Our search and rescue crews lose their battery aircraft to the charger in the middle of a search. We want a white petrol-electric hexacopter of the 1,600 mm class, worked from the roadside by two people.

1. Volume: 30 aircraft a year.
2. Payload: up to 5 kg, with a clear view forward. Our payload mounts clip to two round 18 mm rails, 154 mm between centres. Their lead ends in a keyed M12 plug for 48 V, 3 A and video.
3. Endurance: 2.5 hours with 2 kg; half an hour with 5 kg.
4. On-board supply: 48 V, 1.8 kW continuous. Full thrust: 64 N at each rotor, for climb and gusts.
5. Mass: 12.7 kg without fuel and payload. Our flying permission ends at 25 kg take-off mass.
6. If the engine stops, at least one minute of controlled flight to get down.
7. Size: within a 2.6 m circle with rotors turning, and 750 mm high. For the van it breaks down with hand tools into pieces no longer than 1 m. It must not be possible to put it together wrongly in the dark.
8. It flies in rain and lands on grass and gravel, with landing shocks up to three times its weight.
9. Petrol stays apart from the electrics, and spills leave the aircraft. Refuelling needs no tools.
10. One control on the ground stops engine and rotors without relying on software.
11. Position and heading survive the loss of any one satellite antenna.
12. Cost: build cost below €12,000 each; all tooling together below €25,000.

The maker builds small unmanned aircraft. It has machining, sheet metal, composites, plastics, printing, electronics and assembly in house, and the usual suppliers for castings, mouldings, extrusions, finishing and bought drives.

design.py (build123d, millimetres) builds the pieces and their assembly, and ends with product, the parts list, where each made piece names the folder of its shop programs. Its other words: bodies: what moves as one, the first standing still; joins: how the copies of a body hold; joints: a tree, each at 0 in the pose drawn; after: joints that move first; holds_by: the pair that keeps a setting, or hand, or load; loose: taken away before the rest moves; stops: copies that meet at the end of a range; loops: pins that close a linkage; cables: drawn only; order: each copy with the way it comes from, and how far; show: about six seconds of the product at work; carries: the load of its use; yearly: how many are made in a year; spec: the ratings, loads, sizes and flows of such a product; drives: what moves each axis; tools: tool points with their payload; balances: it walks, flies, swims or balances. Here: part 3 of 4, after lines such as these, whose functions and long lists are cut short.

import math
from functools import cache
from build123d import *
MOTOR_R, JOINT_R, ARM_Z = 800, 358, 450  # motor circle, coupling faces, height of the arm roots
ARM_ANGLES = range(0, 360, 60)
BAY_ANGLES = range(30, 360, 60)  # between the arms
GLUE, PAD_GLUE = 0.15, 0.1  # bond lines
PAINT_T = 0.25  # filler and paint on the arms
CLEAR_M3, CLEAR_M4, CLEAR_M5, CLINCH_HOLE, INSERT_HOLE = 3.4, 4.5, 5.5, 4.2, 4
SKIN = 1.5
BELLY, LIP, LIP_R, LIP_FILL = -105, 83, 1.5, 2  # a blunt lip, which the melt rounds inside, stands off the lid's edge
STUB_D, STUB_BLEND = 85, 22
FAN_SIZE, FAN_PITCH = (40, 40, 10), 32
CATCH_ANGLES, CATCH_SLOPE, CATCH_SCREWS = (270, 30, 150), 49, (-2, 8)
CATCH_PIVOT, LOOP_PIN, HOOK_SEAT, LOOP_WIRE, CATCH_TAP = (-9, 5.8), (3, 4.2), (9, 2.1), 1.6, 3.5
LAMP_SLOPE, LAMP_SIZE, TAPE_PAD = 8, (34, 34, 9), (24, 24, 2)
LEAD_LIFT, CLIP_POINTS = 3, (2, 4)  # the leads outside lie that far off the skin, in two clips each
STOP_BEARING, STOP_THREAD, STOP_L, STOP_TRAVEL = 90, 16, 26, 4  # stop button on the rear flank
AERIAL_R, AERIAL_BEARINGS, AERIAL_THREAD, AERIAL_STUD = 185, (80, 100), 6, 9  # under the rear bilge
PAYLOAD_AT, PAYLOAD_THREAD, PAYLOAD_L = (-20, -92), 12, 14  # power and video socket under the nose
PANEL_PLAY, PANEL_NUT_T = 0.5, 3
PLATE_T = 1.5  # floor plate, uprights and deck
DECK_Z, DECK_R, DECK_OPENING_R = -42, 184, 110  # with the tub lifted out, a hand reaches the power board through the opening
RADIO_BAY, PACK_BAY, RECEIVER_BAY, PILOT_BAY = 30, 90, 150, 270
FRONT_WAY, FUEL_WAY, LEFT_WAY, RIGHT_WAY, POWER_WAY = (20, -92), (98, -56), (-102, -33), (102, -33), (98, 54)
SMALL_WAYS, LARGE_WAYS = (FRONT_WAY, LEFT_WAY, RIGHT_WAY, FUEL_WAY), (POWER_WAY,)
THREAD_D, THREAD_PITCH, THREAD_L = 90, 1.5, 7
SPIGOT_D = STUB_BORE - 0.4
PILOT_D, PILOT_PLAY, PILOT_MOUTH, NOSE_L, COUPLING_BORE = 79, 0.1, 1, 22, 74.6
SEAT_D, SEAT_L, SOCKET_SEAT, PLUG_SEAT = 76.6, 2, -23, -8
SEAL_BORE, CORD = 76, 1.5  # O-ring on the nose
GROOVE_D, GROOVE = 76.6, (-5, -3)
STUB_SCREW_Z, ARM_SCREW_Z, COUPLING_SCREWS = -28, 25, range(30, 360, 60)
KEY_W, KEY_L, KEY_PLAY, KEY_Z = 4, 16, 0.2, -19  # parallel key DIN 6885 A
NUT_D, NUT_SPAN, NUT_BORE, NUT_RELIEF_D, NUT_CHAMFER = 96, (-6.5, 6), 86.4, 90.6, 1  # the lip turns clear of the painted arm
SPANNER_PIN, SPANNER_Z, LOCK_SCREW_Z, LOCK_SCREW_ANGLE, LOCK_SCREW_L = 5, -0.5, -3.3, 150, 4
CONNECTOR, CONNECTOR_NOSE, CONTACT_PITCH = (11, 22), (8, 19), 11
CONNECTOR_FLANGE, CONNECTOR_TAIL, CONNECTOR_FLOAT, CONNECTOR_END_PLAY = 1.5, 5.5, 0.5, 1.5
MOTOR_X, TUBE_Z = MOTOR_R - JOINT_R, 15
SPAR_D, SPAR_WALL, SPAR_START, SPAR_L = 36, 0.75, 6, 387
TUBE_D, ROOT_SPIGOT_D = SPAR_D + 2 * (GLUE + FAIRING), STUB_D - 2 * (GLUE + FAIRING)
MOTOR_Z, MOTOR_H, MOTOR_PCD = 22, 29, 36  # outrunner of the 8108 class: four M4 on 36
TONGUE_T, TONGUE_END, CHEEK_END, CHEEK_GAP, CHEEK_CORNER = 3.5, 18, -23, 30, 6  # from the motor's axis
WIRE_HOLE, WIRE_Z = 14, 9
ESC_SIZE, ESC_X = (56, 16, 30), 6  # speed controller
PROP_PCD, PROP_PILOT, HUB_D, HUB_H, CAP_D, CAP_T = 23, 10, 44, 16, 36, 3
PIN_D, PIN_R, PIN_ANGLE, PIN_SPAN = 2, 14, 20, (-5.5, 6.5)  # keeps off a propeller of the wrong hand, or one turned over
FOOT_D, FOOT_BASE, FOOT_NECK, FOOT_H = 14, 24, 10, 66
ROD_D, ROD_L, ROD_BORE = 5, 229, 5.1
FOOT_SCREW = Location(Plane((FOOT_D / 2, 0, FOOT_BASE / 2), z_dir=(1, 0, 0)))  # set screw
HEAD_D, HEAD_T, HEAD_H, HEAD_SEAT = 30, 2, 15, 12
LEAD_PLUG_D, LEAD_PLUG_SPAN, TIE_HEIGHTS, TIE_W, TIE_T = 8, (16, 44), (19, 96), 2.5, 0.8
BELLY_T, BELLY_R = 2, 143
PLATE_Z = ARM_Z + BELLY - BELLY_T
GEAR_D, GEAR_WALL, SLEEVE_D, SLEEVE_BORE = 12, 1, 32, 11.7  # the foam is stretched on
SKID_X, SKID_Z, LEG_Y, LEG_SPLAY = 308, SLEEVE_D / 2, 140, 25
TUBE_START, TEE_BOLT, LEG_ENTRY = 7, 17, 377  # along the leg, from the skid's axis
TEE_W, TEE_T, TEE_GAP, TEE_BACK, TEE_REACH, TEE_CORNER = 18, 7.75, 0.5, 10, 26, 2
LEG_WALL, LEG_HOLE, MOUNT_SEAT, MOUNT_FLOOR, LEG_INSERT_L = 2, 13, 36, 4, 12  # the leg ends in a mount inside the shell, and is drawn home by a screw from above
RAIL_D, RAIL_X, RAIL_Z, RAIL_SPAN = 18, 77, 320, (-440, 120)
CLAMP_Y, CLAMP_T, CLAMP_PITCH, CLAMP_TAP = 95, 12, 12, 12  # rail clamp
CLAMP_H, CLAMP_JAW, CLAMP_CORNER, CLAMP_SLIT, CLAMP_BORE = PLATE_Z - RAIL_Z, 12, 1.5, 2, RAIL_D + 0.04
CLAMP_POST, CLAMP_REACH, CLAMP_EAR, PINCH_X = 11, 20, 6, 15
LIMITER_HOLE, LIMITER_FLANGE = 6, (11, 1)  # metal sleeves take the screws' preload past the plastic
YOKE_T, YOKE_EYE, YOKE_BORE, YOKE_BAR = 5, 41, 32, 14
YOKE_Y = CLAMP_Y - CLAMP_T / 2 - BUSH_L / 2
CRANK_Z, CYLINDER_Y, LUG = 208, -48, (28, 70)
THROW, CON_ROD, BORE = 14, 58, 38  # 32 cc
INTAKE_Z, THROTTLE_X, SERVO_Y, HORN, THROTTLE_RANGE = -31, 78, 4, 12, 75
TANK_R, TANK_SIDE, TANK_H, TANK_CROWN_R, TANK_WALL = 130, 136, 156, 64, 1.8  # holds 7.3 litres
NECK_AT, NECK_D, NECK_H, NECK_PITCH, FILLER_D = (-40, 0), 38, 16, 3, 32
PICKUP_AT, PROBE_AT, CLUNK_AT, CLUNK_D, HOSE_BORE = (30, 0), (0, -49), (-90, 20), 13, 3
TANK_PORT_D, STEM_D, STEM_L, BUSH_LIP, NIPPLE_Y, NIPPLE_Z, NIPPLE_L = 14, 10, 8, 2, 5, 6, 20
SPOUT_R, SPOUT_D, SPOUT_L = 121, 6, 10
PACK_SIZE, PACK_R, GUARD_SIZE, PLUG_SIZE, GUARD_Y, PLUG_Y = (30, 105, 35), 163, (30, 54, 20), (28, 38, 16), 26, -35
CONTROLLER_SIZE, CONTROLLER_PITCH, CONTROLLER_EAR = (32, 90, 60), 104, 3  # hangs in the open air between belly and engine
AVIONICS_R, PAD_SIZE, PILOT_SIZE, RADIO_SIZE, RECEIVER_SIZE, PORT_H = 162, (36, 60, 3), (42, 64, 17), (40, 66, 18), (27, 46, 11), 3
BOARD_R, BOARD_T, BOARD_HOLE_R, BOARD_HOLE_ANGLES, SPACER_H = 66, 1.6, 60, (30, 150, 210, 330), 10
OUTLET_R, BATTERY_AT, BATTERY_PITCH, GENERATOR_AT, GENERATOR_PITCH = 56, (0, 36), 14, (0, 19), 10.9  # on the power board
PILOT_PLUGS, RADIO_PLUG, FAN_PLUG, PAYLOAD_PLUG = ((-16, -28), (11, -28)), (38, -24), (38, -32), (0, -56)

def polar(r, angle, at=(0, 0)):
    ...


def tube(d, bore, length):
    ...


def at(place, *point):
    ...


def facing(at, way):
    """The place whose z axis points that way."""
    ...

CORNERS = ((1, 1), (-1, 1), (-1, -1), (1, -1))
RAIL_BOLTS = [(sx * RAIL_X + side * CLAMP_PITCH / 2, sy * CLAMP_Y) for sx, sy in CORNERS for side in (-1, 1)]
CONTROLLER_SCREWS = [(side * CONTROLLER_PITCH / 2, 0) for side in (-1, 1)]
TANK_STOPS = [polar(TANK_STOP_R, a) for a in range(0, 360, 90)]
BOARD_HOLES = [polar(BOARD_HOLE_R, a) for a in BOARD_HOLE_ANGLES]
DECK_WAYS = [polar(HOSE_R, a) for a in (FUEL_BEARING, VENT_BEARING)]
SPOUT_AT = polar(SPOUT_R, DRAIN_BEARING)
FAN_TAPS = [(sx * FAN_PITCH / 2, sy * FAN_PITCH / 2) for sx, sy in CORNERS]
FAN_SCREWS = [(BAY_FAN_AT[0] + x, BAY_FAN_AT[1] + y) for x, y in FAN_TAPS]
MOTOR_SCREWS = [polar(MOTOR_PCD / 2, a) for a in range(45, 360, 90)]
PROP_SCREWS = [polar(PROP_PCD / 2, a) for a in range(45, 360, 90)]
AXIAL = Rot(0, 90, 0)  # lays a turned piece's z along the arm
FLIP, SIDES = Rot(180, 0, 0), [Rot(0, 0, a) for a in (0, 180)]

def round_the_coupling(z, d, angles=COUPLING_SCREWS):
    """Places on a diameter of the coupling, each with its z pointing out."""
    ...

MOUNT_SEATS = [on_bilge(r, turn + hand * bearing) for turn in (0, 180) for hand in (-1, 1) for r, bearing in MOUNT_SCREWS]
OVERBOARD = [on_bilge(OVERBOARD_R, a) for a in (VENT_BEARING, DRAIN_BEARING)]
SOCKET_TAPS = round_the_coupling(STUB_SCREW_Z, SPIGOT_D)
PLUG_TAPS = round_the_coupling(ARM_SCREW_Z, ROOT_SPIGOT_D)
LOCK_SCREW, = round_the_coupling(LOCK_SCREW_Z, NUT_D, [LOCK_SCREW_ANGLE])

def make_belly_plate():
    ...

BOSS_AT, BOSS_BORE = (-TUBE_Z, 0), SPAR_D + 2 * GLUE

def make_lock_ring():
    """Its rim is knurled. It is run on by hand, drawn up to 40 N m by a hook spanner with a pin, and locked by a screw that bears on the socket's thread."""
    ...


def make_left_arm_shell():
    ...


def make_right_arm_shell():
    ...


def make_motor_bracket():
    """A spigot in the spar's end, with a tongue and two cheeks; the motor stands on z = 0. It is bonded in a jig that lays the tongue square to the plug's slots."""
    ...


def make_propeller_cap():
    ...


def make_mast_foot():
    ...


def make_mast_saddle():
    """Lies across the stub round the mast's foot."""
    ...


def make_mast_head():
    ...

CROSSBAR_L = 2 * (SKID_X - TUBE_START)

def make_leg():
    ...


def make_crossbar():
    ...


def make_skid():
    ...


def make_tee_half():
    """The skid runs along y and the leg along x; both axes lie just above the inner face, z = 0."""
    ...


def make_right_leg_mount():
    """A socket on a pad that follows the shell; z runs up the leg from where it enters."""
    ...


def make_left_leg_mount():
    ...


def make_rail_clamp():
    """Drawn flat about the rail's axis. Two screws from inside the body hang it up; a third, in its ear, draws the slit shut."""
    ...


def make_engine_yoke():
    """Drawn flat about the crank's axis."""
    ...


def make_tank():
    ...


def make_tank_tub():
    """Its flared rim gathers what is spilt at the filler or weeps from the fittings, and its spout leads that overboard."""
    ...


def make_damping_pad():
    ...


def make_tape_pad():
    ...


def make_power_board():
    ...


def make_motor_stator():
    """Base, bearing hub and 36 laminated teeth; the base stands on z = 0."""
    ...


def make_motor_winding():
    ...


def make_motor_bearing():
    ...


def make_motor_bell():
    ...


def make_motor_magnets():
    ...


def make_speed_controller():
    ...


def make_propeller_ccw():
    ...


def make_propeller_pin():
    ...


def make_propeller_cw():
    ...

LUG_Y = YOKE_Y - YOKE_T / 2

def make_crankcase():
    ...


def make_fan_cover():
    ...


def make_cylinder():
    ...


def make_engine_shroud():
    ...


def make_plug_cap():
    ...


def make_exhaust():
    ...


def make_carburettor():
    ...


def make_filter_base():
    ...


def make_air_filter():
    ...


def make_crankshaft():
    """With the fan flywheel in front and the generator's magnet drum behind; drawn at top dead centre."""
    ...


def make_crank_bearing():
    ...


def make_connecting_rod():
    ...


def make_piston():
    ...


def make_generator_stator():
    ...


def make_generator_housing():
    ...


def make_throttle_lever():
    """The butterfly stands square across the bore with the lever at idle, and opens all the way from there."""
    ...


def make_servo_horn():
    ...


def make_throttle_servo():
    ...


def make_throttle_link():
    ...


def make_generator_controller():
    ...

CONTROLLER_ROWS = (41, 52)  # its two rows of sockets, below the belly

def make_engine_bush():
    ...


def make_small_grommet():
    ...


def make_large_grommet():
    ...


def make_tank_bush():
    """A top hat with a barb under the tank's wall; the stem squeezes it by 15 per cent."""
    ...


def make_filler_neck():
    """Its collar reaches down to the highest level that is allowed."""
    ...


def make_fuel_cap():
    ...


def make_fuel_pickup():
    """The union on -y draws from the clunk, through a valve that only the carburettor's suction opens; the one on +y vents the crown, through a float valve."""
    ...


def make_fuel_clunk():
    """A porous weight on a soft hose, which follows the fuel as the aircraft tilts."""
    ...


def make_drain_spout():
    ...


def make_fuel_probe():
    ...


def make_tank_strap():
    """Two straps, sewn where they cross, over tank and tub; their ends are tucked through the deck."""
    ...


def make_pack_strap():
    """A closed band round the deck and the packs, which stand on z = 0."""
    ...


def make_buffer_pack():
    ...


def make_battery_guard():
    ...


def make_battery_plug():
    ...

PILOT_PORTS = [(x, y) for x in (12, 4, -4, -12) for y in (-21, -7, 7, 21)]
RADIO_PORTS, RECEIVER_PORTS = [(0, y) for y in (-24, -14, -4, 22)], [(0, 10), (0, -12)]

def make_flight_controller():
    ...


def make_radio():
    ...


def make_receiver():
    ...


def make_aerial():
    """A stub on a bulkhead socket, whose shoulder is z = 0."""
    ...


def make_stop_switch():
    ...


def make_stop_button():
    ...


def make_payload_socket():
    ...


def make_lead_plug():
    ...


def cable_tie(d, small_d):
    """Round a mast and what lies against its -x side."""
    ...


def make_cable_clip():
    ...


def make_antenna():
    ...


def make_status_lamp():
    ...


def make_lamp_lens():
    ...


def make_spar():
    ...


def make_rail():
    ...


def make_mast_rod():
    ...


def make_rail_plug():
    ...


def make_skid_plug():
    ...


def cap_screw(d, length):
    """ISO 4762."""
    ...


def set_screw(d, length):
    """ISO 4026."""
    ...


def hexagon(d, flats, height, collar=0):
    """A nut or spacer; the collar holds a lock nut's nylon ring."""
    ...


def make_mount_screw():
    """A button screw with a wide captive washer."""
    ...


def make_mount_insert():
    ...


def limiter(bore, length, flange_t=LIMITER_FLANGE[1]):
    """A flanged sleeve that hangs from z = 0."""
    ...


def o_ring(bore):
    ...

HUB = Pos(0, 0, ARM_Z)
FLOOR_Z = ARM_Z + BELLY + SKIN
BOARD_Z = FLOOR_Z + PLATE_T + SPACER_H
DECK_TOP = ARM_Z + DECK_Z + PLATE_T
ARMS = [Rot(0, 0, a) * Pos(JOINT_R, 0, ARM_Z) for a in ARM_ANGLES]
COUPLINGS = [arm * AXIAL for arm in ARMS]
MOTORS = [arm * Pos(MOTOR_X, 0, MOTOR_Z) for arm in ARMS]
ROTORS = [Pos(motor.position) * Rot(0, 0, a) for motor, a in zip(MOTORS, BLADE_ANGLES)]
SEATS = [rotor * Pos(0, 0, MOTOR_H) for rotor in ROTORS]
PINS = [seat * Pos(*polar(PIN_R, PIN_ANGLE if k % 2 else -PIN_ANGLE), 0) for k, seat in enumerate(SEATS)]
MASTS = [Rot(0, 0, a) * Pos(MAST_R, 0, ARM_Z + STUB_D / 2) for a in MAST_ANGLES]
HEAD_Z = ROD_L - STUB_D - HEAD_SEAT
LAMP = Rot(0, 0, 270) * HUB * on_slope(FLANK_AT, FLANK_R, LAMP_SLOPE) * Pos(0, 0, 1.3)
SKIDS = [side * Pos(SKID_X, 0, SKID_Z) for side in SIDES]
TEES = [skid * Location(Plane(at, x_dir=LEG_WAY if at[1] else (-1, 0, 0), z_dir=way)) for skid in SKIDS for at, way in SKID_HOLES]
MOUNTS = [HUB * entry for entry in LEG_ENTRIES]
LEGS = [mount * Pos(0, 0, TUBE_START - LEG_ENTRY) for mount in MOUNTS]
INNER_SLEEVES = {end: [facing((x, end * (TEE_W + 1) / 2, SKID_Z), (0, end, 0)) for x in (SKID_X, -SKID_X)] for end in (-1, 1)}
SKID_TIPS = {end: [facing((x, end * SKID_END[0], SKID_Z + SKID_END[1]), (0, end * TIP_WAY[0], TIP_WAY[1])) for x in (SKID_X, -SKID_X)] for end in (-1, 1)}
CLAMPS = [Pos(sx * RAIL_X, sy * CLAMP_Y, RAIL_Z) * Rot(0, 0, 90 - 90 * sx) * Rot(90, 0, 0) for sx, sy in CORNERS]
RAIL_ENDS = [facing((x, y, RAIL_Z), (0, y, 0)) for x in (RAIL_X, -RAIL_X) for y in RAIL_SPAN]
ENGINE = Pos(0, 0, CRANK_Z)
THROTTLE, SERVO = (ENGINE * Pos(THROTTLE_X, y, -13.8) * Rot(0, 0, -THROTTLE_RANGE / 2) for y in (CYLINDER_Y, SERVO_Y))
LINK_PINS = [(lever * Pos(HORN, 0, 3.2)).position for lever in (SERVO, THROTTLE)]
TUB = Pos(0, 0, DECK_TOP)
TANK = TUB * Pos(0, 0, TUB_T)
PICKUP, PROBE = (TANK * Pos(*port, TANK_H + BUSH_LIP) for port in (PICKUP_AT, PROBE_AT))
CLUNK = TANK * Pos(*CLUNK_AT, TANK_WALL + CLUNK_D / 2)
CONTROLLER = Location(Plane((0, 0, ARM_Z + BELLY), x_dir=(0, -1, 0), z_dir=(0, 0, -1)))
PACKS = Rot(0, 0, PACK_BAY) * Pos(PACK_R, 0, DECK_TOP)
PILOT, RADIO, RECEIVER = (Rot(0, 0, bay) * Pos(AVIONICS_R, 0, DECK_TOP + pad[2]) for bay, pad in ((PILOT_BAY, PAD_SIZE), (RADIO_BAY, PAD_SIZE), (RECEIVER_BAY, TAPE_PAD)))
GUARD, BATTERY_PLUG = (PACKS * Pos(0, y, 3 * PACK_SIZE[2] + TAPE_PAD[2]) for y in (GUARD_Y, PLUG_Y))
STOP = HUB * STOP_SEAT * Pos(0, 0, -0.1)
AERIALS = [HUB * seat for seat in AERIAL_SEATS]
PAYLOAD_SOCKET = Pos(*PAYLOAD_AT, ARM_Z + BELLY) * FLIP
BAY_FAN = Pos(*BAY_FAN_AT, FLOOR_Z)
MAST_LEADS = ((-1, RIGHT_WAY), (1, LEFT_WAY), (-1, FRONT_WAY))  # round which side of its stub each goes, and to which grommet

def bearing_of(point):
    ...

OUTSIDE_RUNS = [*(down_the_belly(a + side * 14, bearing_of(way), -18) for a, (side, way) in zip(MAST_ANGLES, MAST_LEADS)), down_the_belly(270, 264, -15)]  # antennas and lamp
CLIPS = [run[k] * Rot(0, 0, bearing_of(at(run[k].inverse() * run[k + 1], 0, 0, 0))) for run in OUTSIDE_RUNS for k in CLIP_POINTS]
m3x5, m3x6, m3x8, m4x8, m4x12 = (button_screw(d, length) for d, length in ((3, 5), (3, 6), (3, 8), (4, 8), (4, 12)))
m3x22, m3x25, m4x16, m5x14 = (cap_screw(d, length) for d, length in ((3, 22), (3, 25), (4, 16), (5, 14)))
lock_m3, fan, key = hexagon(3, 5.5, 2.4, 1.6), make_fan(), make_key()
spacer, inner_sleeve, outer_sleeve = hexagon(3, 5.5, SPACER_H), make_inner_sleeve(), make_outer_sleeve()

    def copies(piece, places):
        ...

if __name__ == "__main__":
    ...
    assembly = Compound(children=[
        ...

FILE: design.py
        *copies(o_ring(SEAL_BORE), [c * Pos(0, 0, sum(GROOVE) / 2) for c in COUPLINGS]),  # O-ring
        *copies(make_lock_ring(), COUPLINGS),  # Lock ring
        *copies(cap_screw(3, LOCK_SCREW_L), [c * LOCK_SCREW * Pos(0, 0, LOCK_SCREW_L - (NUT_D - THREAD_D) / 2) for c in COUPLINGS]),  # Lock screw
        *copies(m3x5, [c * p for c in COUPLINGS for p in round_the_coupling(ARM_SCREW_Z, STUB_D + 2 * PAINT_T)]),  # Arm screw
        *copies(make_left_arm_shell(), ARMS),  # Left arm shell
        *copies(make_right_arm_shell(), ARMS),  # Right arm shell
        *copies(make_spar(), [c * Pos(*BOSS_AT, SPAR_START) for c in COUPLINGS]),  # Spar
        *copies(make_motor_bracket(), MOTORS),  # Motor bracket
        *copies(make_speed_controller(), [m * Pos(ESC_X, 0, -TONGUE_T - ESC_SIZE[2]) for m in MOTORS]),  # Speed controller
        *copies(make_motor_stator(), MOTORS),  # Motor stator
        *copies(make_motor_winding(), MOTORS),  # Motor winding
        *copies(make_motor_bearing(), [m * Pos(0, 0, z) for m in MOTORS for z in (2, 17)]),  # Motor bearing
        *copies(make_motor_bell(), ROTORS),  # Motor bell
        *copies(make_motor_magnets(), ROTORS),  # Motor magnets
        *copies(m4x8, [m * Pos(*p, -TONGUE_T) * FLIP for m in MOTORS for p in MOTOR_SCREWS]),  # Motor screw
        *copies(make_propeller_pin(), PINS),  # Propeller pin
        *copies(make_propeller_cw(), SEATS[0::2]),  # Propeller CW
        *copies(make_propeller_ccw(), SEATS[1::2]),  # Propeller CCW
        *copies(make_propeller_cap(), [s * Pos(0, 0, HUB_H) for s in SEATS]),  # Propeller cap
        *copies(m3x25, [s * Pos(*p, HUB_H + CAP_T) for s in SEATS for p in PROP_SCREWS]),  # Propeller screw
        *copies(make_mast_foot(), MASTS),  # Mast foot
        *copies(make_mast_saddle(), MASTS),  # Mast saddle
        *copies(set_screw(3, 4), [m * FOOT_SCREW * Pos(0, 0, 4 - (FOOT_D - ROD_D) / 2) for m in MASTS]),  # Mast screw
        *copies(make_mast_rod(), [m * Pos(0, 0, -STUB_D) for m in MASTS]),  # Mast rod
        *copies(make_mast_head(), [m * Pos(0, 0, HEAD_Z) for m in MASTS]),  # Mast head
        *copies(make_antenna(), [m * Pos(0, 0, HEAD_Z + HEAD_H) for m in MASTS]),  # Antenna
        *copies(make_lead_plug(), [m * Pos(-(FOOT_D + LEAD_PLUG_D) / 2, 0, 0) for m in MASTS]),  # Lead plug
        *copies(cable_tie(FOOT_D, LEAD_PLUG_D), [m * Pos(0, 0, TIE_HEIGHTS[0]) for m in MASTS]),  # Foot tie
        *copies(cable_tie(ROD_D, 3.2), [m * Pos(0, 0, TIE_HEIGHTS[1]) for m in MASTS]),  # Rod tie
        *copies(make_cable_clip(), CLIPS),  # Cable clip
        *copies(make_tape_pad(), [p * Pos(0, 0, -TAPE_PAD[2]) for p in (LAMP, BATTERY_PLUG, GUARD, RECEIVER)]),  # Tape pad
        LAMP * make_status_lamp(),  # Status lamp-1
        LAMP * Pos(0, 0, LAMP_SIZE[2] - 2) * make_lamp_lens(),  # Lamp lens-1
        STOP * make_stop_switch(),  # Stop switch-1
        STOP * make_stop_button(),  # Stop button-1
        STOP * Pos(0, 0, -SKIN - 0.6) * FLIP * hexagon(STOP_THREAD, 19, PANEL_NUT_T),  # Stop nut-1
        *copies(make_aerial(), AERIALS),  # Aerial
        *copies(hexagon(AERIAL_THREAD, 10, PANEL_NUT_T), [a * Pos(0, 0, -SKIN - 0.12) * FLIP for a in AERIALS]),  # Aerial nut
        PAYLOAD_SOCKET * make_payload_socket(),  # Payload socket-1
        Pos(*PAYLOAD_AT, FLOOR_Z) * hexagon(PAYLOAD_THREAD, 15, PANEL_NUT_T),  # Payload nut-1
        BAY_FAN * fan,  # Bay fan-1
        *copies(m3x6, [Pos(*p, ARM_Z + BELLY) * FLIP for p in FAN_SCREWS]),  # Fan screw
        Pos(0, 0, PLATE_Z) * make_belly_plate(),  # Belly plate-1
        *copies(make_left_leg_mount(), MOUNTS[0::2]),  # Left leg mount
        *copies(make_right_leg_mount(), MOUNTS[1::2]),  # Right leg mount
        *copies(make_mount_insert(), [HUB * seat * Pos(0, 0, -SKIN - PAD_GLUE) for seat in MOUNT_SEATS]),  # Mount insert
        *copies(make_mount_screw(), [HUB * seat for seat in MOUNT_SEATS]),  # Mount screw
        *copies(make_leg(), LEGS),  # Leg
        *copies(tube(GEAR_D - 2 * LEG_WALL - 2 * PAD_GLUE, 4, LEG_INSERT_L), [m * Pos(0, 0, MOUNT_SEAT - LEG_INSERT_L) for m in MOUNTS]),  # Leg insert
        *copies(m4x12, [m * Pos(0, 0, MOUNT_SEAT + MOUNT_FLOOR) for m in MOUNTS]),  # Leg bolt
        *copies(make_skid(), SKIDS),  # Skid
        Pos(-CROSSBAR_L / 2, 0, SKID_Z) * AXIAL * make_crossbar(),  # Crossbar-1
        *copies(make_tee_half(), [t * turn * Pos(0, 0, -TEE_GAP / 2) for t in TEES for turn in (Pos(), FLIP)]),  # Tee half
        *copies(m3x22, [t * Pos(x, 0, TEE_T + TEE_GAP / 2) for t in TEES for x in (0, TEE_BOLT)]),  # Tee bolt
        *copies(lock_m3, [t * Pos(x, 0, -TEE_T - TEE_GAP / 2) * FLIP for t in TEES for x in (0, TEE_BOLT)]),  # Tee nut
        *copies(inner_sleeve, INNER_SLEEVES[-1]),  # Front inner sleeve
        *copies(inner_sleeve, INNER_SLEEVES[1]),  # Rear inner sleeve
        *copies(outer_sleeve, [tip * FLIP for tip in SKID_TIPS[-1]]),  # Front outer sleeve
        *copies(outer_sleeve, [tip * FLIP for tip in SKID_TIPS[1]]),  # Rear outer sleeve
        *copies(make_skid_plug(), SKID_TIPS[-1] + SKID_TIPS[1]),  # Skid plug
        *copies(make_rail_clamp(), CLAMPS),  # Rail clamp
        *copies(m4x16, [c * facing((PINCH_X, CLAMP_EAR, 0), (0, 1, 0)) for c in CLAMPS]),  # Pinch screw
        *copies(limiter(CLEAR_M4, PLATE_T + SKIN + BELLY_T), [Pos(*p, FLOOR_Z + PLATE_T) for p in RAIL_BOLTS]),  # Rail sleeve
        *copies(m4x16, [Pos(*p, FLOOR_Z + PLATE_T + LIMITER_FLANGE[1]) for p in RAIL_BOLTS]),  # Rail bolt
        *copies(make_rail(), [end * FLIP for end in RAIL_ENDS[0::2]]),  # Rail
        *copies(make_rail_plug(), RAIL_ENDS),  # Rail plug
        *copies(make_engine_yoke(), [ENGINE * Pos(0, y, 0) * Rot(90, 0, 0) for y in (-YOKE_Y, YOKE_Y)]),  # Engine yoke
        *copies(make_engine_bush(), [facing((sx * RAIL_X, sy * LUG_Y, RAIL_Z), (0, sy, 0)) for sx, sy in CORNERS]),  # Engine bush
        *copies(m5x14, [ENGINE * facing((sx * LUG[0], sy * (LUG_Y + YOKE_T), LUG[1]), (0, sy, 0)) for sx, sy in CORNERS]),  # Engine screw
        ENGINE * make_crankcase(),  # Crankcase-1
        ENGINE * make_fan_cover(),  # Fan cover-1
        ENGINE * make_cylinder(),  # Cylinder-1
        ENGINE * make_engine_shroud(),  # Engine shroud-1
        ENGINE * make_plug_cap(),  # Plug cap-1
        ENGINE * make_exhaust(),  # Exhaust-1
        ENGINE * make_carburettor(),  # Carburettor-1
        ENGINE * Pos(96, CYLINDER_Y, INTAKE_Z) * AXIAL * make_filter_base(),  # Filter base-1
        ENGINE * Pos(114, CYLINDER_Y, INTAKE_Z) * AXIAL * make_air_filter(),  # Air filter-1
        ENGINE * make_crankshaft(),  # Crankshaft-1
        *copies(make_crank_bearing(), [ENGINE * facing((0, y, 0), (0, 1, 0)) for y in (-70, -34)]),  # Crank bearing
        ENGINE * Pos(0, CYLINDER_Y, -THROW) * make_connecting_rod(),  # Connecting rod-1
        ENGINE * Pos(0, CYLINDER_Y, -THROW - CON_ROD) * make_piston(),  # Piston-1
        ENGINE * make_generator_stator(),  # Generator stator-1
        ENGINE * make_generator_housing(),  # Generator housing-1
        THROTTLE * make_throttle_lever(),  # Throttle lever-1
        ENGINE * make_throttle_servo(),  # Throttle servo-1
        SERVO * make_servo_horn(),  # Servo horn-1
        Pos(LINK_PINS[0]) * make_throttle_link(),  # Throttle link-1
        *copies(make_small_grommet(), [*(Pos(*p, ARM_Z + BELLY) for p in SMALL_WAYS), *(HUB * p * FLIP for p in OVERBOARD)]),  # Small grommet
        *copies(make_small_grommet(), [Pos(*p, ARM_Z + DECK_Z) for p in DECK_WAYS]),  # Deck grommet
        *copies(make_large_grommet(), [Pos(*p, ARM_Z + BELLY) for p in LARGE_WAYS]),  # Large grommet
        *copies(spacer, [Pos(*p, FLOOR_Z + PLATE_T) for p in BOARD_HOLES]),  # Spacer
        *copies(m3x8, [Pos(*p, ARM_Z + BELLY) * FLIP for p in BOARD_HOLES]),  # Spacer screw
        Pos(0, 0, BOARD_Z) * make_power_board(),  # Power board-1
        *copies(m3x6, [Pos(*p, BOARD_Z + BOARD_T) for p in BOARD_HOLES]),  # Board screw
        TUB * make_tank_tub(),  # Tank tub-1
        TANK * Pos(*SPOUT_AT) * make_drain_spout(),  # Drain spout-1
        TANK * make_tank(),  # Tank-1
        *copies(spacer, [Pos(*p, DECK_TOP) * Rot(0, 0, bearing_of(p) + 90) for p in TANK_STOPS]),  # Tank stop
        *copies(m3x6, [Pos(*p, ARM_Z + DECK_Z) * FLIP for p in TANK_STOPS]),  # Tank stop screw
        TANK * Pos(*NECK_AT, TANK_H) * make_filler_neck(),  # Filler neck-1
        TANK * Pos(*NECK_AT, TANK_H + NECK_H) * make_fuel_cap(),  # Fuel cap-1
        PICKUP * make_fuel_pickup(),  # Fuel pickup-1
        CLUNK * make_fuel_clunk(),  # Fuel clunk-1
        PROBE * make_fuel_probe(),  # Fuel probe-1
        *copies(make_tank_bush(), [p * Pos(0, 0, -BUSH_LIP - TANK_WALL) for p in (PICKUP, PROBE)]),  # Tank bush
        TUB * make_tank_strap(),  # Tank strap-1
        CONTROLLER * make_generator_controller(),  # Generator controller-1
        CONTROLLER * Pos(CONTROLLER_SIZE[0] / 2, 0, CONTROLLER_SIZE[2] / 2) * AXIAL * fan,  # Controller fan-1
        *copies(limiter(4, PLATE_T + SKIN, 2), [Pos(*p, FLOOR_Z + PLATE_T) for p in CONTROLLER_SCREWS]),  # Controller bush
        *copies(m4x8, [Pos(*p, ARM_Z + BELLY - CONTROLLER_EAR) * FLIP for p in CONTROLLER_SCREWS]),  # Controller screw
        *copies(make_buffer_pack(), [PACKS * Pos(0, 0, k * PACK_SIZE[2]) for k in range(3)]),  # Buffer pack
        PACKS * make_pack_strap(),  # Pack strap-1
        GUARD * make_battery_guard(),  # Battery guard-1
        BATTERY_PLUG * make_battery_plug(),  # Battery plug-1
        *copies(make_damping_pad(), [p * Pos(0, 0, -PAD_SIZE[2]) for p in (PILOT, RADIO)]),  # Damping pad
        PILOT * make_flight_controller(),  # Flight controller-1
        RADIO * make_radio(),  # Radio-1
        RECEIVER * make_receiver(),  # Receiver-1
    ])


# ================================================================ wiring
def lead(d, finish, corners, place=None):
    """A cable along straight runs between corners, bent at three and a half diameters."""
    points = [(place * Pos(p)).position if place else Vector(p) for p in corners]
    ways = [(b - a).normalized() for a, b in zip(points, points[1:])]
    through = [(points[0], ways[0])]
    for corner, before, after in zip(points[1:], ways, ways[1:]):
        back = 3.5 * d * math.tan(math.radians(before.get_angle(after)) / 2)
        through += [(corner - before * back, before), (corner + after * back, after)]
    through.append((points[-1], ways[-1]))
    return {"d": d, "finish": finish, "through": [["frame", [round(v, 2) for v in p], [round(v, 3) for v in w]] for p, w in through]}


RED, BLACK, BLUE, GREY, YELLOW = (f"{colour} rubber" for colour in ("red", "black", "blue", "grey", "yellow"))
HOSE = "yellow plastic"
BOARD_TOP = BOARD_Z + BOARD_T
DUCT_Z, POWER_Z = ARM_Z + DECK_Z - 14, ARM_Z + DECK_Z - 21  # heights at which signals and power cross under the deck
HUB_R, EDGE_R = 50, 197  # leads change bays inside the ribs' ends, and come up round the deck's edge


def to_unit(unit, size, port, across):
    """From the hub, under the deck, up round its edge and down into a socket."""
    top, duct = size[2] + PORT_H, DUCT_Z - unit.position.Z
    over, hub, edge = top + 20 - port[0] / 2, HUB_R - AVIONICS_R, EDGE_R - AVIONICS_R
    return [at(unit, *p) for p in ((hub, across, duct), (edge, across, duct), (edge, across, over), (*port, over), (*port, top))]


def to_pilot(port):
    x, y = PILOT_PORTS[port]
    return to_unit(PILOT, PILOT_SIZE, (x, y), y + 0.4 * x)


def to_radio(port):
    return to_unit(RADIO, RADIO_SIZE, RADIO_PORTS[port], RADIO_PORTS[port][1])


def from_board(plug, z=DUCT_Z):
    return [(*plug, BOARD_TOP), (*plug, z)]

def arm_leads(k):
    turn, arm, motor, hand = Rot(0, 0, ARM_ANGLES[k]), ARMS[k], MOTORS[k], -1 if k % 2 else 1
    tail, root, end = JOINT_R + SOCKET_SEAT - CONNECTOR_TAIL, PLUG_SEAT - SEAT_L + CONNECTOR_TAIL, SPAR_START + SPAR_L
    near, far, leads = MOTOR_X + ESC_X - ESC_SIZE[0] / 2, ESC_X + ESC_SIZE[0] / 2, []
    for side, colour in ((hand, RED), (-hand, BLACK)):
        y = side * CONTACT_PITCH / 2
        leads += [lead(3.5, colour, [(tail, y, ARM_Z), (270, y, ARM_Z), (195, y, POWER_Z), *from_board((OUTLET_R, 3.6 * side), POWER_Z)[::-1]], turn),
                  lead(3.5, colour, [(root, y, 0), (19, y, WIRE_Z), (end - 60, 3 * side, WIRE_Z - 1), (near, 3 * side, WIRE_Z - 1)], arm)]
    signal = [at(turn, *p) for p in ((tail, 0, ARM_Z + 4), (tail - 6, 0, ARM_Z + 4), (308, 10, ARM_Z + 4), (268, 10, ARM_Z + 4))]
    if BAY_ANGLES[k] == PILOT_BAY:
        signal += [at(turn, EDGE_R, 10, ARM_Z + 4), *to_pilot(k)[2:]]
    else:
        signal += [at(turn, EDGE_R, 10, DUCT_Z), at(turn, 15, 10, DUCT_Z), *to_pilot(k)]
    leads += [lead(2, GREY, signal),
              lead(2, GREY, [(root, 0, 4), (19, 0, WIRE_Z + 3), (near, 0, WIRE_Z + 3)], arm)]
    return leads + [lead(2.5, BLACK, [(21, y, 2.5), (far + 10, y, 2.5), (far + 10, y, -22), (far, y, -22)], motor) for y in (-4, 0, 4)]


def into_the_body(run, way, shift, port):
    """Through its clips, under the belly plate, up through a grommet and across to the flight controller."""
    bearing, inlet = bearing_of(way), (way[0] + shift, way[1])
    path = [*(at(place, 0, 0, LEAD_LIFT) for place in run), (*polar(BELLY_R, bearing), PLATE_Z - 12), (*inlet, PLATE_Z - 12), (*inlet, DUCT_Z)]
    return path + (to_pilot(port)[1:] if way == FRONT_WAY else [(*polar(HUB_R / 2, bearing), DUCT_Z)] + to_pilot(port))


def antenna_leads(k):
    """Down the mast to a plug on its foot, and from there round the stub."""
    mast, (side, way), hug = MASTS[k], MAST_LEADS[k], STUB_D / 2 + LEAD_LIFT
    rod, plug = -ROD_D / 2 - 1.6, -(FOOT_D + LEAD_PLUG_D) / 2
    down = [(-20, 0, HEAD_Z + HEAD_H), (-20, 0, HEAD_Z - 2), (rod, 0, HEAD_Z - 26), (rod, 0, FOOT_H + 20), (plug, 0, FOOT_H), (plug, 0, LEAD_PLUG_SPAN[1])]
    round_stub = [(plug, 0, LEAD_PLUG_SPAN[0]), (plug, 0, 7), *((x, *polar(hug, 90 - side * t, (0, -STUB_D / 2))) for x, t in ((-14, 16), (-15, 35), (-16, 55), (-18, 75), (-22, 92)))]
    return [lead(3, BLACK, down, mast), lead(3, BLACK, [at(mast, *p) for p in round_stub] + into_the_body(OUTSIDE_RUNS[k], way, 1.6 * (way == FRONT_WAY), 6 + k))]


def to_controller(x, row, y):
    """The last bend before a socket on the generator controller's back."""
    z = ARM_Z + BELLY - CONTROLLER_ROWS[row]
    return [(x, y, z), (x, CONTROLLER_SIZE[0] / 2 + PORT_H, z)]


def from_engine(points, x):
    """Up beside the generator and in to the controller's lower row."""
    points = [at(ENGINE, *p) for p in points]
    out, y, _ = points[-1]
    bend, socket = to_controller(x, 1, y)
    return [*points, (out, y, bend[2]), bend, socket]


def down_to_controller(dx, dy, x, z=DUCT_Z):
    """Down through the large grommet, under the rail and in to the controller's upper row."""
    way = POWER_WAY[0] + dx, POWER_WAY[1] + dy
    bend, socket = to_controller(x, 0, way[1])
    return [(*way, z), (*way, bend[2]), bend, socket]


def from_stop(y):
    """From the stop switch, under the deck and round the end of a rib."""
    return [at(STOP, 0, y, -STOP_L), at(STOP, 0, y, -STOP_L - 18), (-y, EDGE_R, DUCT_Z), (-y, HUB_R + y, DUCT_Z), (HUB_R, HUB_R + y - 10, DUCT_Z)]


def coax(unit, size, port, aerial, way):
    """From a radio along the deck, outside the packs and down to its aerial."""
    top, bearing = size[2] + PORT_H, bearing_of(tuple(aerial.position))
    over = unit.position.Z + top + 14
    bends = ((AVIONICS_R + 8, -way * 20), (EDGE_R, -way * 8), (EDGE_R, 0))
    return [at(unit, *port, top), at(unit, *port, top + 14), *((*polar(r, bearing + a), over) for r, a in bends), (*polar(EDGE_R, bearing), DUCT_Z),
            at(aerial, 0, 0, -AERIAL_STUD - 14), at(aerial, 0, 0, -AERIAL_STUD)]


def pack_lead(pack, end, x, loop=15):
    """From one end of a pack to the first bend of its lead."""
    return [at(PACKS, x, end * (PACK_SIZE[1] / 2 + out), (pack + 0.5) * PACK_SIZE[2]) for out in (0, loop)]


def to_guard(pack, x, loop=15):
    return pack_lead(pack, 1, x, loop) + [at(GUARD, x, GUARD_SIZE[1] / 2 + out, 10) for out in (loop, 0)]


def battery_lead(side):
    """From the battery plug round the packs' end, down past the deck and to the power board."""
    x, y = 20 + 4 * side, PLUG_Y - PLUG_SIZE[1] / 2 - 26
    return [at(BATTERY_PLUG, 5 * side, -PLUG_SIZE[1] / 2, 8), at(PACKS, 5 * side, y, 3 * PACK_SIZE[2] + 10), at(PACKS, x, y, 25), at(PACKS, x, y, POWER_Z - DECK_TOP),
            *from_board((BATTERY_AT[0] + side * BATTERY_PITCH / 2, BATTERY_AT[1]), POWER_Z)[::-1]]


def hose(y, way):
    """From a union of the pickup over the tank's shoulder, and down outside the tub through the deck."""
    return [at(PICKUP, NIPPLE_L, y, NIPPLE_Z), at(PICKUP, NIPPLE_L + 25, y, NIPPLE_Z), (*way, DECK_TOP + TANK_SIDE + 4), (*way, ARM_Z + DECK_Z - 16)]


def overboard(seat):
    return [at(HUB * seat, 0, 0, z) for z in (-16, 30)]


# Supply rails
#   48 V bus: generator, 1.8 kW (38 A) -> three 12 AWG phases -> generator controller, which holds 4.0 V a cell and has an output switch -> 10 AWG pair -> XT90 -> 2 x 30 A fuses.
#     In parallel: three 4S 1.8 Ah 75C packs in series (135 A) -> guard, 150 A, with switch, fuse, balancer and thermistor -> AS150 plug -> 8 AWG pair, soldered to the board.
#     So the packs alone bear full thrust, 6 x 19 = 114 A. Six 25 A fuses -> XT60 outlets -> 14 AWG pairs -> arm connectors -> 40 A speed controllers -> three phases to each motor.
#     A 3 A fuse -> JST VH outlet, which no 12 V or 5 V lead fits -> payload socket. The surge diode clamps at 82 V; converters and capacitors bear 100 V.
#   12 V, 1 A: fused step-down converter on the power board -> radio and bay fan.
#   5 V, 1 A, three times: fused step-down converters -> the flight controller's two inlets, either of which keeps it running, and through it the third -> receiver, antennas, lamp and fuel probe.
# Signals
#   Flight controller -> grey pair to each speed controller; the motors have no brakes or encoders.
#   Generator controller -> its own fan, throttle servo and ignition stop wire; its grey lead to the flight controller carries stop, speed and heat.
#   Radio and receiver -> coaxial leads -> an aerial each; payload socket -> video lead -> radio.
#   Stop button: its three contacts earth the ignition and open the switches of generator controller and guard, past all software; it latches until it is twisted.
#     It is kept pressed while the tank is filled, the battery plugged and the lid latched. In flight a transmitter switch stops the engine and disarms the rotors.
# The small plugs at the ends of the leads are left out
cables = [
    *[cable for k in range(6) for cable in arm_leads(k)],
    *[cable for k in range(3) for cable in antenna_leads(k)],
    lead(2.5, BLACK, [at(LAMP, LAMP_SIZE[0] / 2, 0, 3)] + into_the_body(OUTSIDE_RUNS[3], FRONT_WAY, -1.6, 9)),
    # generator
    *[lead(4, BLUE, from_engine([(60, POWER_WAY[1] + y, 17), (RAIL_X, POWER_WAY[1] + y, 17)], 30 - y)) for y in (-4.5, 0, 4.5)],
    lead(3, GREY, from_engine([(THROTTLE_X, 34, -30), (THROTTLE_X, 45, -30), (88, 45, -5)], 12)),
    lead(3, BLACK, from_engine([(14, 0, -74), (40, 0, -74), (88, 63, -74)], 4)),
    lead(5, BLACK, [(0, 0, -88), (0, 0, -116), (0, CYLINDER_Y + 22, -116)], ENGINE),
    *[lead(5, colour, from_board((GENERATOR_AT[0] + side * GENERATOR_PITCH / 2, GENERATOR_AT[1]), POWER_Z) + down_to_controller(2.5, -2.7 * side, 32 + 4 * side, POWER_Z))
      for side, colour in ((1, RED), (-1, BLACK))],
    lead(3, GREY, to_pilot(10)[::-1] + [(0, 0, DUCT_Z)] + down_to_controller(-3, -3.5, 20)),
    # battery
    *[cable for side, pack, colour in ((1, 2, RED), (-1, 0, BLACK)) for cable in (
        lead(4, colour, to_guard(pack, 7 + 4 * side)), lead(6.5, colour, [at(GUARD, 5 * side, -GUARD_SIZE[1] / 2, 8), at(BATTERY_PLUG, 5 * side, PLUG_SIZE[1] / 2, 8)]), lead(6.5, colour, battery_lead(side)))],
    *[lead(4, YELLOW, pack_lead(pack, -1, x) + pack_lead(pack + 1, -1, x)[::-1]) for pack, x in ((0, -3), (1, -10))],
    *[lead(2, GREY, to_guard(pack, -1 - 2.5 * pack, 8)) for pack in range(3)],  # balancing leads
    # stop button
    lead(2.5, YELLOW, [at(STOP, 0, 0, -STOP_L), (0, EDGE_R, STOP.position.Z), *(at(GUARD, x, 0, 10) for x in (EDGE_R - PACK_R, GUARD_SIZE[0] / 2))]),
    lead(2.5, YELLOW, from_stop(-3) + down_to_controller(-3.5, 0, 12)),
    lead(2.5, YELLOW, from_stop(3) + [(POWER_WAY[0] - 3, POWER_WAY[1] + 3.5, z) for z in (DUCT_Z, CRANK_Z - 66)] + [at(ENGINE, x, 4, -66) for x in (40, 14)]),
    # avionics
    *[lead(3, RED, from_board(plug) + to_pilot(port)) for plug, port in zip(PILOT_PLUGS, (11, 12))],
    lead(3, RED, from_board(RADIO_PLUG) + to_radio(0)),
    lead(2.5, GREY, to_radio(1)[::-1] + [(0, 0, DUCT_Z)] + to_pilot(13)),
    lead(3, GREY, to_unit(RECEIVER, RECEIVER_SIZE, RECEIVER_PORTS[0], RECEIVER_PORTS[0][1])[::-1] + [(0, 0, DUCT_Z)] + to_pilot(14)),  # three cores
    lead(2.5, BLACK, coax(RADIO, RADIO_SIZE, RADIO_PORTS[3], AERIALS[0], 1)),
    lead(2.5, BLACK, coax(RECEIVER, RECEIVER_SIZE, RECEIVER_PORTS[1], AERIALS[1], -1)),
    lead(2.5, GREY, [at(PROBE, 0, -12, 6), at(PROBE, 0, -30, 6), at(PILOT, *PILOT_PORTS[15], TANK_SIDE), at(PILOT, *PILOT_PORTS[15], PILOT_SIZE[2] + PORT_H)]),
    lead(2, RED, from_board(FAN_PLUG, POWER_Z - 4) + [at(BAY_FAN, 10, -30, POWER_Z - 4 - FLOOR_Z), at(BAY_FAN, 10, -30, 6), at(BAY_FAN, 10, -FAN_SIZE[1] / 2, 6)]),
    lead(3, RED, from_board(PAYLOAD_PLUG, POWER_Z) + [at(PAYLOAD_SOCKET, 2, 0, z) for z in (ARM_Z + BELLY - POWER_Z, -PAYLOAD_L)]),
    lead(2.5, GREY, [at(PAYLOAD_SOCKET, -2, 0, z) for z in (-PAYLOAD_L, ARM_Z + BELLY - DUCT_Z)] + [(0, 0, DUCT_Z)] + to_radio(2)),
    # hoses of 3 mm bore, unbroken inside the body: clunk to pickup, pickup to carburettor and the tank's vent; the tub's drain has the 5 mm bore of its spout's barb
    lead(5, HOSE, [at(PICKUP, 0, 0, -2 * STEM_L), at(TANK, *PICKUP_AT, 50), at(CLUNK, 60, 0, 0), at(CLUNK, CLUNK_D / 2, 0, 0)]),
    lead(6, HOSE, hose(-NIPPLE_Y, DECK_WAYS[0]) + [(*FUEL_WAY, FLOOR_Z + 14), (*FUEL_WAY, CRANK_Z + 80), at(ENGINE, 64, -59, 25), at(ENGINE, 64, -59, -6)]),
    lead(6, HOSE, hose(NIPPLE_Y, DECK_WAYS[1]) + overboard(OVERBOARD[0])),
    lead(7, HOSE, [at(TANK, *SPOUT_AT, z) for z in (-SPOUT_L, -SPOUT_L - 16)] + overboard(OVERBOARD[1])),
]


# ================================================================ product
def made(material, finish, folder=None):
    return {"folder": folder, "material": material, "finish": finish}


def bought(name, finish, material, grams, **more):
    return {"bought": name, "finish": finish, "material": material, "grams": grams, **more}


def standard(name, finish="stainless steel"):
    return {"bought": name, "finish": finish}


def tapped(d, pitch, holes, male=False):
    return [{"male": male, "d": d, "pitch": pitch, "from": list(a), "to": list(b)} for a, b in holes]


def radial_taps(places, wall):
    return tapped(3, 0.5, [(p.position, at(p, 0, 0, -wall)) for p in places])


def axial(d, pitch, start, end, male=False):
    return tapped(d, pitch, [((0, 0, start), (0, 0, end))], male)


def named(piece, *numbers):
    return [f"{piece}-{n}" for n in numbers]


def nth(piece, k, each=1):
    """The copies of a piece that belong to station k, counted from 0."""
    return named(piece, *range(k * each + 1, (k + 1) * each + 1))


def put(copies, way=(0, 0, 1), travel=40):
    return {"put": copies, "from": [round(v, 5) for v in way], "travel": travel}


def axis_of(place, way=(0, 0, 1)):
    return (place * Pos(*way)).position - place.position


def along(piece, places, first=1, travel=20):
    """One step for each copy, which comes down its own z axis."""
    return [put(named(piece, first + k), axis_of(p), travel) for k, p in enumerate(places)]


ALU, STRONG_ALU, SHEET, LAMINATE, STEEL = "aluminium 6061-T6", "aluminium 7075-T6", "aluminium 5052-H32", "phenolic laminate", "steel"
WHITE, CARBON, ANODISED, MATT, BLACKENED = "white paint", "#1c1c1e plastic", "black anodised", "black paint", "blackened steel"
UP, DOWN = (0, 0, 1), (0, 0, -1)
MOTOR = "brushless outrunner motor 8108, 85 rpm/V, 36N42P, 48 V 22 A"
GENERATOR = "generator set 48 V 2 kW with 32 cc two-stroke motor and throttle servo"
CATCH = "toggle latch with wire loop"
CONTROLLER_KIT = "potted generator controller with rectifier, charge regulator, output switch and fan, 48 V 50 A"
STOP_KIT = "latching stop button 16 mm, three poles, twist to release, IP65"
LAMP_KIT = "status LED lamp module 5 V 1 W"
MOTOR_PARTS = (("Motor stator", 1), ("Motor winding", 1), ("Motor bearing", 2), ("Motor bell", 1), ("Motor magnets", 1))
ENGINE_PARTS = [*(f"{piece}-1" for piece in ("Crankcase", "Fan cover", "Cylinder", "Engine shroud", "Plug cap", "Exhaust", "Carburettor", "Filter base", "Air filter", "Crankshaft",
                                             "Connecting rod", "Piston", "Generator stator", "Generator housing", "Throttle lever", "Throttle servo", "Servo horn", "Throttle link")), *named("Crank bearing", 1, 2)]
pieces = {
    "Body shell": {**made("PA6", WHITE), "inside": "dark grey plastic"},
    "Lid": made("ASA", WHITE),
    "Lid seal": made("foam", "light grey foam"),
    "Rib": made(LAMINATE, CARBON),
    "Upright": made(LAMINATE, CARBON),
    "Floor plate": made(LAMINATE, CARBON),
    "Deck": made(LAMINATE, CARBON),
    "Deck ring": made(SHEET, ANODISED),
    "Belly plate": made(LAMINATE, CARBON),
    "Socket": {**made(ALU, ANODISED), "threads": axial(THREAD_D, THREAD_PITCH, 0, -THREAD_L, True) + radial_taps(SOCKET_TAPS, (SPIGOT_D - COUPLING_BORE) / 2)},
    "Plug": {**made(ALU, ANODISED), "threads": radial_taps(PLUG_TAPS, (ROOT_SPIGOT_D - SEAT_D) / 2)},
    "Lock ring": {**made(ALU, ANODISED), "threads": axial(THREAD_D, THREAD_PITCH, NUT_SPAN[0], 0) + radial_taps([LOCK_SCREW], (NUT_D - THREAD_D) / 2)},
    "Connector plate": made(LAMINATE, CARBON),
    "Left arm shell": made("ASA", WHITE),
    "Right arm shell": made("ASA", WHITE),
    "Motor bracket": made(ALU, ANODISED),
    "Propeller cap": made(ALU, ANODISED),
    "Mast foot": {**made(ALU, ANODISED), "threads": radial_taps([FOOT_SCREW], (FOOT_D - ROD_BORE) / 2)},
    "Mast saddle": made("PA12", "black plastic"),
    "Mast head": made(ALU, "aluminium"),
    "Tape pad": made("foam", "white foam"),
    "Damping pad": made("foam", "grey foam"),
    "Leg": made(STRONG_ALU, "aluminium"),
    "Crossbar": made(ALU, "aluminium"),
    "Skid": made(ALU, "aluminium"),
    "Left leg mount": made("PA12", "white plastic"),
    "Right leg mount": made("PA12", "white plastic"),
    "Tee half": made(ALU, ANODISED),
    "Front inner sleeve": made("foam", "black foam", "inner_sleeve"),
    "Rear inner sleeve": made("foam", "#c0302a foam", "inner_sleeve"),
    "Front outer sleeve": made("foam", "black foam", "outer_sleeve"),
    "Rear outer sleeve": made("foam", "#c0302a foam", "outer_sleeve"),
    "Rail clamp": {**made(ALU, ANODISED), "threads": tapped(4, 0.7, [((PINCH_X, -CLAMP_SLIT / 2, 0), (PINCH_X, -CLAMP_JAW, 0)),
                                                                    *(((x, CLAMP_H, 0), (x, CLAMP_H - CLAMP_TAP, 0)) for x in (-CLAMP_PITCH / 2, CLAMP_PITCH / 2))])},
    "Engine yoke": made(ALU, ANODISED),
    "Tank": made("HDPE", "white plastic"),
    "Tank tub": made(SHEET, "aluminium"),
    "Power board": made("FR4", "green plastic"),
    "Motor stator": bought(MOTOR, "dark grey paint", STEEL, 92, threads=tapped(4, 0.7, [((*p, 0), (*p, 6)) for p in MOTOR_SCREWS])),
    "Motor winding": bought(MOTOR, "copper", "copper", 58),
    "Motor bearing": bought(MOTOR, STEEL, STEEL, 6),
    "Motor bell": bought(MOTOR, ANODISED, "aluminium", 78, threads=tapped(3, 0.5, [((*p, MOTOR_H), (*p, 22.6)) for p in PROP_SCREWS])),
    "Motor magnets": bought(MOTOR, "nickel", STEEL, 28),
    "Speed controller": bought("potted brushless speed controller 12S 40 A", ANODISED, "aluminium", 55),
    "Propeller CW": bought("carbon propeller 29 x 9.5 inch, clockwise", CARBON, "carbon fibre", 97),
    "Propeller CCW": bought("carbon propeller 29 x 9.5 inch, anticlockwise", CARBON, "carbon fibre", 97),
    "Propeller pin": bought(f"parallel pin ISO 2338 {PIN_D} x {PIN_SPAN[1] - PIN_SPAN[0]:g}", "stainless steel", "stainless steel 304", 0.3),
    "Body connector": bought("floating snap-in panel socket, keyed, 2 x 40 A and 2 signal contacts", "yellow plastic", "PA6", 6),
    "Arm connector": bought("floating snap-in panel plug, keyed, 2 x 40 A and 2 signal contacts", "yellow plastic", "PA6", 6),
    "Spar": bought(f"carbon tube {SPAR_D} x {SPAR_WALL} x {SPAR_L}", CARBON, "carbon fibre", 49),
    "Rail": bought(f"carbon tube {RAIL_D} x 1 x {RAIL_SPAN[1] - RAIL_SPAN[0]}", CARBON, "carbon fibre", 45),
    "Mast rod": bought(f"carbon rod {ROD_D} x {ROD_L}", CARBON, "carbon fibre", 7),
    "Rail plug": bought("rubber tube plug 18", "#c8e632 rubber", "rubber NBR", 3),
    "Skid plug": bought("rubber tube plug 12 with wide head", BLACK, "rubber NBR", 2),
    "Crankcase": bought(GENERATOR, MATT, "aluminium", 650, threads=tapped(5, 0.8, [((s * LUG[0], -LUG_Y, LUG[1]), (s * LUG[0], 10 - LUG_Y, LUG[1])) for s in (-1, 1)])),
    "Fan cover": bought(GENERATOR, "black plastic", "PA6-GF30", 60),
    "Cylinder": bought(GENERATOR, "aluminium", "aluminium", 330),
    "Engine shroud": bought(GENERATOR, "black plastic", "PA6-GF30", 220),
    "Plug cap": bought(GENERATOR, "red plastic", "PBT-GF30", 15),
    "Exhaust": bought(GENERATOR, "#4a4036 paint", STEEL, 280),
    "Carburettor": bought(GENERATOR, "dark grey paint", "aluminium", 170),
    "Filter base": bought(GENERATOR, "black plastic", "PA6-GF30", 35),
    "Air filter": bought(GENERATOR, "#d8402a foam", "foam", 20),
    "Crankshaft": bought(GENERATOR, STEEL, STEEL, 1130),
    "Crank bearing": bought(GENERATOR, STEEL, STEEL, 21),
    "Connecting rod": bought(GENERATOR, STEEL, STEEL, 40),
    "Piston": bought(GENERATOR, "aluminium", "aluminium", 45),
    "Generator stator": bought(GENERATOR, "copper", "copper", 800),
    "Generator housing": bought(GENERATOR, ANODISED, "aluminium", 340, threads=tapped(5, 0.8, [((s * LUG[0], LUG_Y, LUG[1]), (s * LUG[0], LUG_Y - 10, LUG[1])) for s in (-1, 1)])),
    "Throttle lever": bought(GENERATOR, "brass", "brass", 8),
    "Throttle servo": bought(GENERATOR, "black plastic", "PA6", 45),
    "Servo horn": bought(GENERATOR, "white plastic", "acetal (POM)", 2),
    "Throttle link": bought(GENERATOR, STEEL, STEEL, 4),
    "Generator controller": bought(CONTROLLER_KIT, ANODISED, "aluminium", 300),
    "Controller fan": bought(CONTROLLER_KIT, "black plastic", "PBT-GF30", 14),
    "Bay fan": bought("brushless fan 40 x 10, 12 V 1 W", "black plastic", "PBT-GF30", 14, threads=tapped(3, 0.5, [((*p, 0), (*p, FAN_SIZE[2])) for p in FAN_TAPS])),
    "Engine bush": bought(f"cored rubber isolator {RAIL_D} x {YOKE_BORE} x {YOKE_T}, 55 Shore A, 90 N/mm", BLACK, "rubber NBR", 11),
    **{name: bought("slit rubber grommet 7 x 11 x 1.5", BLACK, "rubber NBR", 0.6) for name in ("Small grommet", "Deck grommet")},
    "Large grommet": bought("slit rubber grommet 18 x 22 x 1.5", BLACK, "rubber NBR", 1.4),
    "Tank bush": bought("rubber tank bush 10 x 14 x 2", BLACK, "rubber NBR", 1.2),
    "Catch base": bought(CATCH, "stainless steel", "stainless steel 304", 4, threads=tapped(3, 0.5, [((x, 0, 0), (x, 0, CATCH_TAP)) for x in CATCH_SCREWS])),
    "Catch lever": bought(CATCH, "stainless steel", "stainless steel 304", 5),
    "Catch loop": bought(CATCH, "stainless steel", "stainless spring steel 301", 1.6),
    "Keeper": bought("keeper hook for toggle latch", "stainless steel", "stainless steel 304", 2),
    "Filler neck": bought("spin-weld tank neck 38 x 3 with level collar", "white plastic", "HDPE", 10, threads=axial(NECK_D, NECK_PITCH, NECK_H, 3, True)),
    "Fuel cap": bought("fuel cap 38 x 3 with gasket", "black plastic", "PA6", 12, threads=axial(NECK_D, NECK_PITCH, -12, 0)),
    "Fuel pickup": bought("push-in fuel pickup with anti-siphon valve, roll-over vent valve and two hose unions", "black plastic", "acetal (POM)", 12),
    "Fuel clunk": bought("clunk filter for 3 mm fuel hose", "brass", "sintered bronze", 7),
    "Drain spout": bought("flanged hose barb 5 mm", "aluminium", "aluminium", 0.4),
    "Fuel probe": bought("push-in capacitive fuel level sensor 5 V", "black plastic", "acetal (POM)", 20),
    "Tank strap": bought("crossed hook-and-loop straps 20 x 600", "black fabric", "fabric", 18),
    "Pack strap": bought("hook-and-loop strap 20 x 330", "black fabric", "fabric", 5),
    "Buffer pack": bought("lithium polymer battery pack 4S 14.8 V 1800 mAh 75C", "silver plastic", "PVC", 200),
    "Battery guard": bought("battery protection board 12S 150 A in a case, with solid-state switch, fuse, balancer and thermistor", "black plastic", "ABS", 75),
    "Battery plug": bought("anti-spark plug and socket AS150, 150 A", "red plastic", "PA6", 26),
    "Flight controller": bought("flight controller with gyros, accelerometers and barometer, 5 V 5 W", "dark grey paint", "aluminium", 66),
    "Radio": bought("telemetry and video radio 12 V 8 W", "dark grey paint", "aluminium", 70),
    "Receiver": bought("control receiver 5 V 0.5 W", "black plastic", "ABS", 15),
    "Antenna": bought("GNSS antenna with compass, 5 V", "white plastic", "ABS", 45),
    "Aerial": bought("stub aerial on a bulkhead socket", "black plastic", "TPE", 9, threads=axial(AERIAL_THREAD, 1, 0, -AERIAL_STUD, True)),
    "Stop switch": bought(STOP_KIT, "yellow plastic", "PA6", 10, threads=axial(STOP_THREAD, 1, 0, -9, True)),
    "Stop button": bought(STOP_KIT, "red plastic", "PA6", 4),
    "Payload socket": bought("keyed panel socket M12, 48 V 3 A and video", "nickel", "brass", 10, threads=axial(PAYLOAD_THREAD, 1, 0, -8, True)),
    **{name: bought(f"panel nut M{d} x 1", "nickel", "brass", grams, threads=axial(d, 1, 0, PANEL_NUT_T)) for name, d, grams in (("Stop nut", STOP_THREAD, 2.8), ("Payload nut", PAYLOAD_THREAD, 2))},
    "Lead plug": bought("sealed in-line plug and socket, 6 poles", "black plastic", "PA6", 2),
    **{name: bought("cable tie 2.5 x 100", "black plastic", "PA6", 0.2, flexible=True) for name in ("Foot tie", "Rod tie")},
    "Cable clip": bought("self-adhesive cable clip 3 mm", "white plastic", "PA6", 0.3),
    "Status lamp": bought(LAMP_KIT, "white plastic", "ABS", 13),
    "Lamp lens": bought(LAMP_KIT, "light grey plastic", "PC", 1),
    **{name: bought(f"hexagon spacer M3 x {SPACER_H}, tapped through", "aluminium", "aluminium", 0.5, threads=axial(3, 0.5, 0, SPACER_H)) for name in ("Spacer", "Tank stop")},
    **{name: bought(f"parallel key DIN 6885 A {KEY_W} x {KEY_W} x {KEY_L}", "stainless steel", "stainless steel 304", 1.9) for name in ("Socket key", "Coding key")},
    "Rail sleeve": bought("flanged compression limiter M4 x 5", "aluminium", "aluminium", 0.4),
    "Controller bush": bought("flanged threaded bush M4 x 3", "stainless steel", "stainless steel 304", 1.6, threads=axial(4, 0.7, -PLATE_T - SKIN, 2)),
    "Leg insert": bought(f"threaded tube insert M4 for tube {GEAR_D} x {LEG_WALL}", "aluminium", "aluminium", 1.1, threads=axial(4, 0.7, LEG_INSERT_L, 0)),
    "Lock screw": bought(f"brass-tipped cap screw M3 x {LOCK_SCREW_L}", BLACKENED, STEEL, 0.7, threads=axial(3, 0.5, 0, -LOCK_SCREW_L, True)),
    "Mount screw": bought("button screw M3 x 8 with captive washer 9", "stainless steel", "stainless steel 304", 0.9, threads=axial(3, 0.5, 0, -7.2, True)),
    "Mount insert": standard("INSERT M3x6", "brass"),
    "O-ring": standard(f"ORING {SEAL_BORE}x{CORD}", BLACK),
    # Screws without a lock nut are set with thread locker
    "Catch screw": standard("ISO7380 M3x5"),
    **{name: standard("ISO7380 M3x5", BLACKENED) for name in ("Stub screw", "Arm screw")},
    **{name: standard("ISO7380 M3x6") for name in ("Deck screw", "Board screw", "Fan screw", "Tank stop screw")},
    **{name: standard("ISO7380 M3x8") for name in ("Keeper screw", "Spacer screw")},
    **{name: standard("ISO7380 M4x8") for name in ("Motor screw", "Controller screw")},
    "Leg bolt": standard("ISO7380 M4x12"),
    "Mast screw": standard("ISO4026 M3x4", BLACKENED),
    "Tee bolt": standard("ISO4762 M3x22"),
    "Propeller screw": standard("ISO4762 M3x25", BLACKENED),
    **{name: standard("ISO4762 M4x16", BLACKENED) for name in ("Rail bolt", "Pinch screw")},
    "Engine screw": standard("ISO4762 M5x14", BLACKENED),
    **{name: standard("ISO10511 M3") for name in ("Keeper nut", "Tee nut")},
    "Aerial nut": standard("ISO4035 M6"),
    "Deck nut": standard("CLINCH M3"),
}
for name, piece in pieces.items():
    if "folder" in piece:
        piece["folder"] = piece["folder"] or name.lower().replace(" ", "_")


def propeller(k):
    return f"Propeller {'CCW' if k % 2 else 'CW'}-{k // 2 + 1}"


def arm_joins(k):
    n = k + 1
    glued = [("Rib", "Body shell-1"), ("Rib", "Floor plate-1"), ("Rib", f"Socket-{n}"), ("Rib", f"Deck ring-{k // 2 + 1}"),
             ("Socket", "Body shell-1"), ("Socket", f"Socket key-{n}"), ("Socket", f"Socket key-{n + 6}"), ("Socket", f"Connector plate-{n}"),
             ("Plug", f"Coding key-{n}"), ("Plug", f"Connector plate-{n + 6}"), ("Spar", f"Plug-{n}"), ("Spar", f"Motor bracket-{n}"),
             *((piece, f"{hand} arm shell-{n}") for piece in ("Plug", "Spar") for hand in ("Left", "Right")), ("Left arm shell", f"Right arm shell-{n}"),
             ("Speed controller", f"Motor bracket-{n}")]  # the controller sticks by heat-conducting tape
    return [[f"{piece}-{n}", other, "glue"] for piece, other in glued] + [[f"Body connector-{n}", f"Connector plate-{n}", "snap"], [f"Arm connector-{n}", f"Connector plate-{n + 6}", "snap"],
                                                                               [f"Propeller pin-{n}", f"Motor bell-{n}", "press"]]
